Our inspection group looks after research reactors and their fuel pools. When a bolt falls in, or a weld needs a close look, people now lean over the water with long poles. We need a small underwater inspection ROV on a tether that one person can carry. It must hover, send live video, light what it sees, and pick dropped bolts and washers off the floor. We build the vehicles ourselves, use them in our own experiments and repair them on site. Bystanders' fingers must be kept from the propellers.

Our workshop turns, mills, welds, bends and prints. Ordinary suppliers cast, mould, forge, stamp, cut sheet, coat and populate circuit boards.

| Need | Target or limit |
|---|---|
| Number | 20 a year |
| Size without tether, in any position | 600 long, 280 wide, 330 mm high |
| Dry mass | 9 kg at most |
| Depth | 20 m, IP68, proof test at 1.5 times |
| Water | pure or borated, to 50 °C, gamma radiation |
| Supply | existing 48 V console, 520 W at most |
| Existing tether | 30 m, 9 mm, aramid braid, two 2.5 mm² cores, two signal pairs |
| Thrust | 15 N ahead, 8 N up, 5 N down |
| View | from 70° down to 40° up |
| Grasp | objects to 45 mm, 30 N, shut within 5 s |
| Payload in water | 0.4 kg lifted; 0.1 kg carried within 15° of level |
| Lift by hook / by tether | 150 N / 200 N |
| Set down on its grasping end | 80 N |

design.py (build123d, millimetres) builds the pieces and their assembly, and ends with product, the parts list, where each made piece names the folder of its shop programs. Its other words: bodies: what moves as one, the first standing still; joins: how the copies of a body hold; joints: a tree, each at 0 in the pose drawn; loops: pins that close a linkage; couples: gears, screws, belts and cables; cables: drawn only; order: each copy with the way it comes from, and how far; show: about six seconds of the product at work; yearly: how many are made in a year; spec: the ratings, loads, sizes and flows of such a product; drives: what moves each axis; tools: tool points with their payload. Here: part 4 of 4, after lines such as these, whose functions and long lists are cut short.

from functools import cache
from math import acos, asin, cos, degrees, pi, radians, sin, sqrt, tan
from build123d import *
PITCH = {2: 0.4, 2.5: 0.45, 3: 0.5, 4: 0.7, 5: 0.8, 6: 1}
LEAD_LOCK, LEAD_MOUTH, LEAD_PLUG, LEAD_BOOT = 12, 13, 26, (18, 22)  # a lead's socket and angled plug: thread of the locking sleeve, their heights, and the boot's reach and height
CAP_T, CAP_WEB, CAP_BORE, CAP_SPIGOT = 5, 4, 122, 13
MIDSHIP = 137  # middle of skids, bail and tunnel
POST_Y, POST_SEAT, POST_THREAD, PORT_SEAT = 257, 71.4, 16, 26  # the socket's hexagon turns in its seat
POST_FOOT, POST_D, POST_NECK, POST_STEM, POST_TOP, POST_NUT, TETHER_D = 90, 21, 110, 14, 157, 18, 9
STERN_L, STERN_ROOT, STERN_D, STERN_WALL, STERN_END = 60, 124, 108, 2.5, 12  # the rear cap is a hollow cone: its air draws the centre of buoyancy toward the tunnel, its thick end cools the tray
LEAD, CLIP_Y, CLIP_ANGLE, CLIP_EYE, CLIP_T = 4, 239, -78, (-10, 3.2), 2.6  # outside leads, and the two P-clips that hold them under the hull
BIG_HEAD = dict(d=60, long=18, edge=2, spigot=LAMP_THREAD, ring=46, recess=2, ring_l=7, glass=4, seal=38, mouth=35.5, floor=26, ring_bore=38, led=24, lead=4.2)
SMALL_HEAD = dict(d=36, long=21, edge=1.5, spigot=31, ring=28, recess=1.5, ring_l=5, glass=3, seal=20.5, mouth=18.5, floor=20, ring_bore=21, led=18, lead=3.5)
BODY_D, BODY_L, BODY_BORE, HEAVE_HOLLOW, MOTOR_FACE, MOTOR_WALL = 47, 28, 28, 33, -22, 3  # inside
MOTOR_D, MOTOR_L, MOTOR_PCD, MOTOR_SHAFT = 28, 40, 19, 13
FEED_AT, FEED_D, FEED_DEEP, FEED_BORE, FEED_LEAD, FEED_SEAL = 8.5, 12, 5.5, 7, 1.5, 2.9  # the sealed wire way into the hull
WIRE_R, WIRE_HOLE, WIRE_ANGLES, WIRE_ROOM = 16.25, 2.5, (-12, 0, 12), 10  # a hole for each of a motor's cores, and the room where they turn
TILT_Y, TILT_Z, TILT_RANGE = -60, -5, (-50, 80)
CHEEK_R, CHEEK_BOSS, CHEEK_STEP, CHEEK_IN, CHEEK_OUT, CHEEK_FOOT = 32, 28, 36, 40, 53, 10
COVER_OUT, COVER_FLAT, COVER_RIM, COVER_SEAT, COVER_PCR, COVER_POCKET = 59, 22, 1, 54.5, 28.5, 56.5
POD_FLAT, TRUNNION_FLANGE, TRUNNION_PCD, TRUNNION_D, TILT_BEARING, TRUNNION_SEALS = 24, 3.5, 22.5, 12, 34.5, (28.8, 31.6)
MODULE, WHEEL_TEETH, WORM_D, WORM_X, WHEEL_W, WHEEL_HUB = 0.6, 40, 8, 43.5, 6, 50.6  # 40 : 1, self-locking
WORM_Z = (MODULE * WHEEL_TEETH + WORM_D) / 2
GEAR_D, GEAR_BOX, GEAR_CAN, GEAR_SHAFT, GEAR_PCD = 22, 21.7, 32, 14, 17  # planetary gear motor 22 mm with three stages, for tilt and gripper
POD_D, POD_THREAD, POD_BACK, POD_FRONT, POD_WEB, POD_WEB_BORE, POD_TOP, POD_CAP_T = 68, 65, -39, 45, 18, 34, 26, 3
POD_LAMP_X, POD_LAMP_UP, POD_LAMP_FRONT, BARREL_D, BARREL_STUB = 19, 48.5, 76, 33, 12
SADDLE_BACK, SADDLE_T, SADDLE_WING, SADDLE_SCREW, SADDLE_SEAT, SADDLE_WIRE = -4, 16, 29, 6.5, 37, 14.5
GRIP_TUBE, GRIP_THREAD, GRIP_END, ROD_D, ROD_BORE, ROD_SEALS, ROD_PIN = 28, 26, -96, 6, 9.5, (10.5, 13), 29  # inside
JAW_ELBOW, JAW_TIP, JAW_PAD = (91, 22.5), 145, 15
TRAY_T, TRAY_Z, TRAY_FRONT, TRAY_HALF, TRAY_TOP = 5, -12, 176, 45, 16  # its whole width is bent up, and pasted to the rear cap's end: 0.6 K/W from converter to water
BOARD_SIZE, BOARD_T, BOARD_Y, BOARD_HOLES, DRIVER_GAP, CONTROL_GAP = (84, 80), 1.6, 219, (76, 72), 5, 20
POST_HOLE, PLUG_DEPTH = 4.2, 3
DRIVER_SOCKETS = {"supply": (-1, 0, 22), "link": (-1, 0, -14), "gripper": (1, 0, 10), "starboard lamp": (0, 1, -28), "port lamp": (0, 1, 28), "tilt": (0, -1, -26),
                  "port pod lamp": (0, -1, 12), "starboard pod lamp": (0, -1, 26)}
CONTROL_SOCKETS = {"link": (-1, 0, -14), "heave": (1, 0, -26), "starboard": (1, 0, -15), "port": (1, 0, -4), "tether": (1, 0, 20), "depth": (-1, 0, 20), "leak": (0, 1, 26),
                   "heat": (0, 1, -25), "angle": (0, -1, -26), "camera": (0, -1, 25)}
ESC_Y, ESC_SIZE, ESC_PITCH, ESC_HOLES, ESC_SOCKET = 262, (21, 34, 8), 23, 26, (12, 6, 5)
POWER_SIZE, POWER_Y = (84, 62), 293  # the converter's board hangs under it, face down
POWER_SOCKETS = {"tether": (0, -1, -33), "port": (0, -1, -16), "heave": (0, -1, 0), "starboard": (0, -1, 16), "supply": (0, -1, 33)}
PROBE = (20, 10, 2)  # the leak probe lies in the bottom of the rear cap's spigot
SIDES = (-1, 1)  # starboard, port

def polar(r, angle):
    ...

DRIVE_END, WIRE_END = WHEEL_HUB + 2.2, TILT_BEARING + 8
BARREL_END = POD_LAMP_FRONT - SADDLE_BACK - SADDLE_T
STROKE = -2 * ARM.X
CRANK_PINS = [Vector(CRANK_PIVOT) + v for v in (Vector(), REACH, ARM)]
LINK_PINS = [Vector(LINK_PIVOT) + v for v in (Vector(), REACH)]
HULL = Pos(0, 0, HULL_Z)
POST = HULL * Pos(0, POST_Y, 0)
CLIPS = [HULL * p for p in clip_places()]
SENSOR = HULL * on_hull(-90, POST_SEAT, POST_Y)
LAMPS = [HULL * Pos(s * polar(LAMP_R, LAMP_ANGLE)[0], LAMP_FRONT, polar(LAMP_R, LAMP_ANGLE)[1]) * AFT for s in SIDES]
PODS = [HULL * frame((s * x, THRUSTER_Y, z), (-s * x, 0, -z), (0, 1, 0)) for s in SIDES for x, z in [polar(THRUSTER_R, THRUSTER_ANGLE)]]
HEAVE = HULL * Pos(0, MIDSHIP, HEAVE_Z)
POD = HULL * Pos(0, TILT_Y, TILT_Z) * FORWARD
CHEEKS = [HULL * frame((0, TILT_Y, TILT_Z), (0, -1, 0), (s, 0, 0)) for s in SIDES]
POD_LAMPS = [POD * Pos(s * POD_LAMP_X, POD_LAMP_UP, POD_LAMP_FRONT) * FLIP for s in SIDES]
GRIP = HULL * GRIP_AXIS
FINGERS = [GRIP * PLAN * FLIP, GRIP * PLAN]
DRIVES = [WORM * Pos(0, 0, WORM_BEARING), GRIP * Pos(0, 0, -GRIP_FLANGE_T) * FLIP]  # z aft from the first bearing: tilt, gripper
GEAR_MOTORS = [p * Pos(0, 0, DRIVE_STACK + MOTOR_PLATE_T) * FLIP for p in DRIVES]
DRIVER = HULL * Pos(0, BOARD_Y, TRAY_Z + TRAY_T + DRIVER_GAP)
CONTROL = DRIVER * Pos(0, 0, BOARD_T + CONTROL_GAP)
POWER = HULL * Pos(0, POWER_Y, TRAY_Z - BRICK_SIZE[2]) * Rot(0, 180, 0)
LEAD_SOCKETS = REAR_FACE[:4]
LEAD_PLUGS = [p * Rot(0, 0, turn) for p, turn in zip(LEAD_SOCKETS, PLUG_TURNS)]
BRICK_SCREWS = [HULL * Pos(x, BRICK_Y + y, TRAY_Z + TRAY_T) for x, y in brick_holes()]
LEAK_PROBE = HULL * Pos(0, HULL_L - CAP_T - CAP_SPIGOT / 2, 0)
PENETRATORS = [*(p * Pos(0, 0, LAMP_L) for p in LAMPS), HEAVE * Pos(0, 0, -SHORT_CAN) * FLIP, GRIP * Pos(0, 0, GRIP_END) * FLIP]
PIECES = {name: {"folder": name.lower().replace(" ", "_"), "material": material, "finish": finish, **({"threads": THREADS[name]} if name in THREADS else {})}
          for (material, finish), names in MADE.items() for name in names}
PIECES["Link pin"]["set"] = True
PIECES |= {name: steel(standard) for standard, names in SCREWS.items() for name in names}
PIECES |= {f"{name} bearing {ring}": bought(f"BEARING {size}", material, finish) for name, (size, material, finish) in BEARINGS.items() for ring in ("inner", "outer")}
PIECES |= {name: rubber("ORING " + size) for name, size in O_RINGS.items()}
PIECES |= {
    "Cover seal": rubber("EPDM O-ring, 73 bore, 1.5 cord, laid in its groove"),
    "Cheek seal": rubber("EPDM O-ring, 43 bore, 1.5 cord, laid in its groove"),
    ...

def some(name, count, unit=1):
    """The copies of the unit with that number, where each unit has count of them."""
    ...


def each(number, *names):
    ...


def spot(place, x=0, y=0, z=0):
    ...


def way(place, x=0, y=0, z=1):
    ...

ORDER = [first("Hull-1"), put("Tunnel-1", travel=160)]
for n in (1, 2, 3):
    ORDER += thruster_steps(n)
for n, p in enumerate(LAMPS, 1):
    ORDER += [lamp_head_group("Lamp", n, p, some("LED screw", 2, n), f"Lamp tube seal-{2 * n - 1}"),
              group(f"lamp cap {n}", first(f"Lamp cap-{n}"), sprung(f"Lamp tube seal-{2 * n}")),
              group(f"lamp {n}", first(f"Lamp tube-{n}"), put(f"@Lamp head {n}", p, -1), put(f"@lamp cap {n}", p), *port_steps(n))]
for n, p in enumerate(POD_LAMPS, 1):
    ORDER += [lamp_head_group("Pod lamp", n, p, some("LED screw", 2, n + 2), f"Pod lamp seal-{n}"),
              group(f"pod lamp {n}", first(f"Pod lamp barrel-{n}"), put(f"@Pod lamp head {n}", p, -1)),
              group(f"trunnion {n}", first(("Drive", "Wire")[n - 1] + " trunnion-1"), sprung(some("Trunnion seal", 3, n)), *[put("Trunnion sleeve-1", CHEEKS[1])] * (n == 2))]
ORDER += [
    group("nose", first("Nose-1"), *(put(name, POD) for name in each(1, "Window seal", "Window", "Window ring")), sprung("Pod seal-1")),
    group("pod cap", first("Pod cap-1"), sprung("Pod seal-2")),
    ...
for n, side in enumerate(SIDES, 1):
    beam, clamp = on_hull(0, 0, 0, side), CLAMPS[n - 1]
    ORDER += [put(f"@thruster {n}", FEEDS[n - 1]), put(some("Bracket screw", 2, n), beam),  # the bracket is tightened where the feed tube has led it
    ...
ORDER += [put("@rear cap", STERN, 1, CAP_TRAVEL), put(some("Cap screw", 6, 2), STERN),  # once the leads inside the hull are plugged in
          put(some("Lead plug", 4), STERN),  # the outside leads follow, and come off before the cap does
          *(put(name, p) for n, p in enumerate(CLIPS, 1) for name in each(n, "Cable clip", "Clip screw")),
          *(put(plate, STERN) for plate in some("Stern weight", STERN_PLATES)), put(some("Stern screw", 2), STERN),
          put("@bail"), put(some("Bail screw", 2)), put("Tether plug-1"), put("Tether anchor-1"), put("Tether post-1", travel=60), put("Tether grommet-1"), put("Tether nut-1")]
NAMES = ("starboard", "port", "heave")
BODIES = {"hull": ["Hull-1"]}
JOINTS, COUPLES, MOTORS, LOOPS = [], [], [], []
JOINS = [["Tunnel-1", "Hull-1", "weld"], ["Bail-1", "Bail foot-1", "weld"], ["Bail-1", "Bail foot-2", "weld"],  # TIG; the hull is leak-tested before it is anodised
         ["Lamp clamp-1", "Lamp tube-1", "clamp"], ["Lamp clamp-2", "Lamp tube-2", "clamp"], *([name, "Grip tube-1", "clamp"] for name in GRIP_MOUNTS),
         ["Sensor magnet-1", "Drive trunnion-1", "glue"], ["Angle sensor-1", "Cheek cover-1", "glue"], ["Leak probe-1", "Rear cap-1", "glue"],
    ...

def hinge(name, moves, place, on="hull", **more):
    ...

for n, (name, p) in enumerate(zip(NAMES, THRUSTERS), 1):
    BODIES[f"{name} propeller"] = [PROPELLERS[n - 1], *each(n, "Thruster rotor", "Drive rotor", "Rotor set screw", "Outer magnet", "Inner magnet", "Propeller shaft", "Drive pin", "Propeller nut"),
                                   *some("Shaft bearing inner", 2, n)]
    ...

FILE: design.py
BODIES["camera"] = [*each(1, "Pod", "Nose", "Pod cap", "Window seal", "Window", "Window ring", "Camera", "Lamp bracket", "Drive trunnion", "Wire trunnion", "Trunnion sleeve", "Worm wheel", "Tolerance ring", "Sensor magnet"),
                    *(c for name in ("Pod seal", "Lamp bracket screw", "Lamp bracket seal", "Pod lamp barrel", "Barrel seal", "Pod lamp head", "Pod lamp seal", "Pod lamp LED", "Pod lamp reflector",
                                     "Pod lamp glass seal", "Pod lamp glass", "Pod lamp ring", "Bracket sleeve", "Head sleeve", "Bracket plug", "Plug seal", "Tilt bearing inner") for c in some(name, 2)),
                    *some("Camera screw", 4), *some("LED screw", 4, 2), *some("Trunnion seal", 6), *some("Trunnion screw", 8), *some("Trunnion circlip", 3)]
BODIES["worm"] = [*each(1, "Worm", "Gear motor shaft", "Drive set screw"), *some("Drive bearing inner", 2)]
BODIES["drive nut"] = ["Drive nut-1", *each(2, "Gear motor shaft", "Drive set screw"), *some("Drive bearing inner", 2, 2)]
GRIP_TURN = round(STROKE, 1) * 360 / PITCH[ROD_D]
BODIES["rod"] = [*each(1, "Push rod", "Crosshead", "Crosshead pin"), *some("Rod seal", 2)]
JOINTS += [hinge("tilt", "camera", CHEEKS[1], range=list(TILT_RANGE)), hinge("tilt motor", "worm", DRIVES[0], range=[WHEEL_TEETH * a for a in TILT_RANGE]),
           hinge("grip motor", "drive nut", DRIVES[1], range=[0, GRIP_TURN]),
           {"name": "grip", "type": "slide", "on": "hull", "moves": "rod", "at": spot(GRIP, z=ROD_SEALS[1]), "axis": way(GRIP), "range": [0, round(STROKE, 1)]}]
COUPLES += [{"follows": "tilt", "drive": "tilt motor", "ratio": 1 / WHEEL_TEETH, "between": ["Worm wheel-1", "Worm-1"]},
            {"follows": "grip", "drive": "grip motor", "ratio": PITCH[ROD_D] / 360, "between": ["Push rod-1", "Drive nut-1"]}]
# The camera gets 21 degrees a second and 2 N m; the rod gets 250 N, and shuts the jaws in 4 s with 38 N.
# The controller stops the gripper at 0.45 A, or after 6 s. The rotor then runs on to 280 N on the disc springs or 300 N on the buffer.
# To undo that takes 0.18 N m at a friction of 0.25; backing off from a stop, the motor gets 1 A and 0.36 N m for 0.3 s
MOTORS += [{"joint": joint, "by": each(n, "Gearbox", "Gear motor shaft"), "rated": 0.16, "peak": peak, "speed": 140 * 6} for n, (joint, peak) in enumerate((("tilt motor", 0.19), ("grip motor", 0.36)), 1)]
for n, (name, p) in enumerate(zip(NAMES, FINGERS), 1):
    pins = some("Link pin", 5, n)
    BODIES |= {f"{name} crank": some("Crank", 2, n) + pins[:3], f"{name} link": some("Link", 2, n) + pins[3:], f"{name} jaw": [f"Jaw-{n}", *some("Jaw bush", 4, n)]}
    JOINS += [[bush, f"Jaw-{n}", "press"] for bush in some("Jaw bush", 4, n)]
    JOINS += [[pin, plate, "stake"] for kind, held in (("Crank", pins[:3]), ("Link", pins[3:])) for plate in some(kind, 2, n) for pin in held]
    JOINTS += [hinge(f"{name} crank", f"{name} crank", p * Pos(CRANK_PINS[0])), hinge(f"{name} link", f"{name} link", p * Pos(LINK_PINS[0])),
               hinge(f"{name} jaw", f"{name} jaw", p * Pos(CRANK_PINS[1]), f"{name} crank")]
    LOOPS += [{"between": [f"{name} link", f"{name} jaw"], "at": spot(p, *LINK_PINS[1]), "axis": way(p)},
              {"between": ["rod", f"{name} crank"], "type": "slot", "at": spot(p, *CRANK_PINS[2]), "axis": way(p), "along": way(p, 0, 1, 0)}]


def via(place, at, heading, body="hull"):
    return [body, spot(place, *at), way(place, *heading)]


def run(place, *stations, body="hull"):
    """Stations of a cable in one frame: x, y, z and its heading there."""
    return [via(place, s[:3], s[3:], body) for s in stations]


def plugged(board, name, inward=1):
    """The last station of a cable, in its socket; or its first, going out."""
    sockets, (wide, long) = (POWER_SOCKETS, POWER_SIZE) if board is POWER else (DRIVER_SOCKETS if board is DRIVER else CONTROL_SOCKETS, BOARD_SIZE)
    (x, y, along), deep = sockets[name], PLUG_DEPTH * (2 if board is POWER else 1)
    return via(board, (x * (wide / 2 - deep) if x else along, y * (long / 2 - deep) if y else along, BOARD_T + 3.4), (-inward * x, -inward * y, 0))


def through(port):
    """Both ends of a penetrator, going out of its housing."""
    return run(port, (0, 0, -7, 0, 0, 1), (0, 0, 13, 0, 0, 1))


def in_plug(n):
    """Where an outside lead ends on the rear cap."""
    return via(LEAD_PLUGS[n - 1], (LEAD_BOOT[0], 0, LEAD_BOOT[1]), (-1, 0, 0))


def from_socket(n):
    """Where it goes on inside, through the cap's end."""
    return run(LEAD_SOCKETS[n - 1], (0, 0, -6, 0, 0, -1), (0, 0, -STERN_END - 2, 0, 0, -1))


def cable(d, colour, *stations):
    return {"d": d, "finish": colour + " rubber", "through": [s for part in stations for s in ([part] if isinstance(part[0], str) else part)]}


def slack(x, y, z, r=18, drift=4, aft=1):
    """A service loop in a lead that runs aft or forward: a cap can be drawn off far enough to unplug it."""
    return run(HULL, *((x + drift * k / 4, y + aft * abs(r) * s, z + r * (1 - c), 0, aft * c, s * r / abs(r)) for k in range(5) for c, s in [polar(1, 90 * k)]))


def clipped(clip):
    return [via(clip, (CLIP_EYE[0], 0, CLIP_EYE[1]), (0, way(clip, 0, 1, 0)[1], 0))]


def out_of_cheek(place, x, y):
    """From a cheek's cavity through its foot and the front plate; y is the cheek's."""
    return run(place, (TILT_Y + CHEEK_FOOT + 4, y, x, -1, 0, 0), (TILT_Y - CAP_WEB - 3, y, x, -1, 0, 0))


def pod_lead(up_, aft):
    """Out of the pod through the hollow trunnion, which takes the twist of the tilt, and into the hull."""
    return [via(CHEEKS[1], (-aft, up_, POD_FLAT - 7), (0, 0, 1), "camera"),
            *run(CHEEKS[1], (-aft, up_, WIRE_END + 0.5, 0, 0, 1), (-10, up_ - 2, 52 - aft, -1, -0.3, 0)), *out_of_cheek(CHEEKS[1], WORM_X - aft, up_ - WORM_Z)]


# Supply rails
#   48 V, 12.5 A from the console through the tether's cores of 2.5 mm2; at peak it draws 10.5 A, and 43 V are left after 30 m at 50 C.
#                Its stop button and contactor are in the console and cut all drives; fuse and surge diode are on the power board
#   24 V, 20.8 A from the converter, isolated from the tether: three thruster drivers (4 A each, and each limits itself to 5.3 A) and the driver board (2 A), each behind a fuse; 17.9 A at most.
#                The driver board's lead has a three-way plug at each end, which enters no socket of a lamp or motor
#   12 V, 5 A    from the step-down stage on the driver board: gear motors, control board, and through a fuse each the four lamps and the camera
#   3.3 V        from the regulator on the control board: controller, line driver, video driver, sensors
# Loads and inputs
#   three thrusters     a thruster driver each, commanded by pulses from the control board; cores of 0.5 mm2, side ones through their feed tubes, heave through lead socket 3
#   tilt                an H-bridge on the driver board, limited to 0.53 A; the worm holds without a brake
#   gripper             an H-bridge on the driver board, limited to 0.59 A, or 1 A to break away; it reports the winding's current, also while it chops; through lead socket 4; the screw holds without a brake
#   lamps               dimmer switches on the driver board; upper ones through lead sockets 1 and 2, pod lamps through the port trunnion
#   camera              12 V and a video pair through the port trunnion to the control board, and from its differential driver up a twisted pair of the tether
#   angle, depth, leak  inputs of the control board, which also carries the attitude sensor and the RS-485 line; its watchdog stops the motors after 0.5 s,
#                       and the thrusters are armed only while the depth sensor is under water
#   heat                a thermistor on the tray at the converter; over 85 C the controller cuts back the thrust
ESC_FRONT, ESC_UNDER, ESC_PLUG = ESC_Y - ESC_SIZE[1] / 2, TRAY_Z - ESC_SIZE[2], (ESC_Y - ESC_HOLES / 2, TRAY_Z - ESC_SIZE[2] - ESC_SOCKET[2])
ESC_X = dict(zip(NAMES, (-ESC_PITCH, ESC_PITCH, 0)))
CABLES = [
    cable(TETHER_D, "black", run(POST, (0, 0, POST_NECK - 2, 0, 0, 1), (0, 0, POST_TOP + 6.5, 0, 0, 1), (14, 24, 191, 0.5, 0.87, 0), (28, 48, 163, 0, 0.1, -1), (21, 57, 130, -0.3, 0.3, -1),
                                 (7, 86, 83, -0.3, 0.7, -0.9), (-38, 154, -3, -0.5, 0.6, -0.65), (-80, 205, -47, -0.5, 0.7, -0.45))),
    cable(4.5, "red", run(POST, (2.5, 0, POST_SEAT - 8, 0, 0, -1), (2.5, -15, 48, 0, -1, 0), (2.5, -54, 48, 0, -1, 0), (18, -69, 46, 1, 0, 0), (33, -54, 45, 0, 1, 0), (30, -18, 46, 0, 1, 0),
                          (44, -2, 35, 0.8, 0, -0.7), (58, -4, 6, 0, -0.1, -1), (54, -16, -22, -0.2, -1, -0.8), (49, -36, -30, -0.3, -1, -0.3),
                          (33, -50, -33, -1, 0, 0), (20, -36, -33, 0, 1, 0), (33, -4, -30, 0, 1, 0)), plugged(POWER, "tether")),
    cable(2.6, "grey", run(POST, (-2, 0, POST_SEAT - 8, 0, 0, -1), (-5, -18, 42, -0.1, -1, 0), (-6, -42, 40, 0, -1, 0), (9, -56, 38, 1, 0, 0), (24, -36, 38, 0.3, 1, 0), (39, -18, 42, 1, 0, 0), (48, -18, 33, 0, 0, -1)),
          plugged(CONTROL, "tether")),
    cable(3, "red", plugged(POWER, "supply", -1), run(HULL, (-37, 252, -30, -0.6, -1, 0), (-54, 242, -12, -0.2, -0.1, 1)), plugged(DRIVER, "supply")),
    cable(3.6, "grey", plugged(DRIVER, "link", -1), via(DRIVER, (-50, -14, 16), (0, 0, 1)), plugged(CONTROL, "link")),
    *(cable(3, "red", via(HULL, (-POWER_SOCKETS[name][2], ESC_PLUG[0] + 5, ESC_UNDER), (0, 0, -1)), plugged(POWER, name)) for name in NAMES),
    *(cable(1.8, "white", run(HULL, (x + 7, ESC_FRONT, z, 0, -1, 0), (x + 14, ESC_FRONT - 8, z, 1, -0.3, 0), (out - 10, y + 6, z, 1, -0.3, 0), (out, y, 0, 0, -0.1, 1), (out - 2, y, 15, -0.4, 0, 1)), plugged(CONTROL, name))
      for (name, x), z, out in zip(ESC_X.items(), (-16.2, -14, -18.4), (56, 58, 54)) for y in [BOARD_Y + CONTROL_SOCKETS[name][2]]),
    *(cable(1.5, "blue", run(p, (*polar(WIRE_R - 1, angle), MOTOR_FACE - MOTOR_L / 2, 0, 0, 1), (*polar(WIRE_R, angle), MOTOR_FACE, 0, 0, 1), (*polar(WIRE_R, angle), FEED_AT - 5.2, 0, 0, 1),
                             (WIRE_R + 5, k, FEED_AT, 1, 0, 0), (35, k, FEED_AT, 1, 0, 0)),
            slack(s * 52 + k, 148, -13, 22, -6 * s), run(HULL, (s * 40 + k, 175, -26, -s * 0.4, 1, -0.7), (s * 26 + k, 234, -40, -s * 0.3, 1, 0), (s * ESC_PITCH + k, *ESC_PLUG, 0, 0, 1)))
      for p, s in zip(PODS, SIDES) for angle in WIRE_ANGLES for k in [angle * 0.15]),
    cable(LEAD, "black", via(HEAVE, (0, 0, MOTOR_FACE - MOTOR_L), (0, 0, -1)), through(PENETRATORS[2]),
          run(HULL, (-3, 151, -102, -0.3, 1, 0), (-25, 220, -73, -0.05, 1, 0.1)), clipped(CLIPS[0]), run(HULL, (-23, 285, -73, 0.05, 1, 0), (-15, 348, -64, 0.1, 1, 0.3), (-12, 370, -36, 0, 0, 1)), in_plug(3)),
    cable(3.4, "blue", from_socket(3), run(HULL, (-30, 308, 6, -1, -1, -0.7), (-50, 286, -10, -0.1, -1, -1), (-43, 268, -36, 0.5, -0.6, -0.7), (-20, 244, -50, 1, -0.5, -0.1), (0, 243, -40, 0.3, 0.5, 1), (0, *ESC_PLUG, 0, 0, 1))),
    cable(LEAD, "black", via(GRIP, (0, 0, GRIP_END + 9), (0, 0, -1)), through(PENETRATORS[3])[1],
          run(HULL, (7.5, 134, -94, 1, 0.8, -0.1), (22, 158, -87, 0.1, 1, 0.15)), clipped(CLIPS[1]), run(HULL, (23, 285, -73, -0.05, 1, 0), (15, 348, -64, -0.1, 1, 0.3), (12, 370, -36, 0, 0, 1)), in_plug(4)),
    cable(2.6, "yellow", from_socket(4), run(HULL, (24, 300, 20, 0.6, -1, -0.1), (50, 262, 14, 0.2, -1, -0.2), (52, 240, 6, 0, -1, -0.3)), plugged(DRIVER, "gripper")),
    *(cable(LEAD, "black", run(p, (0, 9.5, BIG_HEAD["floor"], 0, 0, 1), (0, 9.5, 40, 0, 0, 1)), through(PENETRATORS[k]),
            run(HULL, (s * 74, 290, 51, -s * 0.25, 1, 0), (s * 56, 352, 54, -s * 0.35, 1, -0.2)), in_plug(k + 1)) for k, (p, s) in enumerate(zip(LAMPS, SIDES))),
    *(cable(2.6, "yellow", from_socket(k + 1), plugged(DRIVER, NAMES[k] + " lamp")) for k in (0, 1)),
    cable(2.4, "yellow", via(GEAR_MOTORS[0], (7.2, 0, -GEAR_BOX - GEAR_CAN - 6), (0, 0, -1)), slack(-42, 114, 12, -24), run(HULL, (-39, 150, 8, 0.1, 1, -0.1)), plugged(DRIVER, "tilt")),
    cable(1.8, "white", run(CHEEKS[0], (-10, 0, COVER_POCKET - 1.4, -1, 0, 0), (-26, -8, 50, -1, -0.6, -0.4)), out_of_cheek(CHEEKS[0], WORM_X, -WORM_Z),
          slack(-20, 60, -21, 22), run(HULL, (-47, 100, 2, -0.1, 1, 0.8), (-38, 140, 28, 0.2, 1, 0)), plugged(CONTROL, "angle")),
    cable(2.4, "grey", run(POD, (0, 1.1, POD_WEB - 5, 0, 0, -1), (0, 1.1, 10, 0, 0, -1), body="camera"), pod_lead(-1.1, 0), slack(22, 60, 12, -25), run(HULL, (40, MIDSHIP, 22, 0, 1, 0)), plugged(CONTROL, "camera")),
    *(cable(1.4, "yellow", run(p, (0, 6.5, SMALL_HEAD["floor"], 0, 0, 1), (0, 6.5, 27, 0, 0, 1), (s * -1, -1, BARREL_END - 4, 0, 0, 1), (s * -1, -1, BARREL_END + 3, 0, 0, 1), body="camera"),
            run(POD, (s * (SADDLE_WIRE + 0.5), POD_LAMP_UP - 6, 3.5, 0, -1, 0), (s * SADDLE_WIRE, 12, 4, 0, -1, 0), (s * 9, 2 + 3 * s, 4, -s, -0.3, 0), *[(4, 3, -1, 0, -0.2, -1), (9, 2, -5, 1, -0.2, 0.2)] * (s > 0), body="camera"),
            pod_lead(1.1, 0.8 * s), slack(38 - 3 * s, 60, 12, -25, 3), run(HULL, (40 - s, MIDSHIP, 5, 0, 1, 0)), plugged(DRIVER, name + " pod lamp")) for p, s, name in zip(POD_LAMPS, SIDES, NAMES)),
    cable(2.4, "white", via(SENSOR, (0, 0, -8), (0, 0, -1)), run(HULL, (-2, 247, -55, -0.1, -1, 0)), slack(-6, 215, -56, 18, -5, -1), run(HULL, (-34, 192, -44, -1, 0, 0.7), (-60, 212, -4, -0.1, 0.5, 1), (-56, 234, 20, 0.4, 0.7, 0.4)),
          plugged(CONTROL, "depth")),
    cable(1.6, "white", run(LEAK_PROBE, (PROBE[0] / 2, 0, -59, 1, 0, 0.2), (36, 0, -45, 1, 0, 0.9), (56, 0, -10, 0, 0, 1), (44, 0, 26, -0.8, 0, 0.5), (31, -3, 26, -1, -0.6, -0.1)), plugged(CONTROL, "leak")),
    cable(1.6, "white", run(BRICK_SCREWS[0], (13, 0, 1.8, 1, 0, 0), (22, -3, 12, 0, -0.3, 1), (6, -18, 29, -0.8, -1, 0.3)), plugged(CONTROL, "heat")),
]

product = {
    "name": "Small underwater observation ROV",
    "yearly": 20,
    "pieces": PIECES, "bodies": BODIES, "joins": JOINS, "joints": JOINTS, "couples": COUPLES, "loops": LOOPS, "drives": MOTORS, "cables": CABLES, "order": ORDER,
    "tools": [{"on": "Jaw-2", "at": spot(GRIP, z=JAW_TIP - JAW_PAD / 2), "payload_kg": 0.4}],
    "show": [{"light": True, "seconds": 0.5},
             {"move": {"starboard thruster": 1080, "port thruster": -1080, "heave thruster": 720, "tilt motor": -35 * WHEEL_TEETH}, "seconds": 1.5, "steady": True},
             {"move": {"starboard thruster": 1800, "port thruster": -1800, "heave thruster": 0, "tilt motor": 55 * WHEEL_TEETH, "grip motor": GRIP_TURN}, "seconds": 2},
             {"move": {"grip motor": 0}, "seconds": 1},
             {"move": {"starboard thruster": 1080, "port thruster": -1080, "heave thruster": 1080, "tilt motor": 0}, "seconds": 1.5}],
    "spec": {"grams": 8000, "volts": 48, "watts": 520, "ip": 68,
             "loads": [{"on": "Bail-1", "newtons": 150, "way": [0, 0, 1]}, *({"on": name, "newtons": 200, "way": [0, 0, 1]} for name in each(1, "Tether post", "Tether anchor")),  # snatched from the water by hook or tether
                       {"on": "Jaw-2", "newtons": 80, "way": [0, 0, 1], "at": spot(GRIP, z=JAW_TIP - JAW_PAD / 2)}]},  # set down on a jaw
}
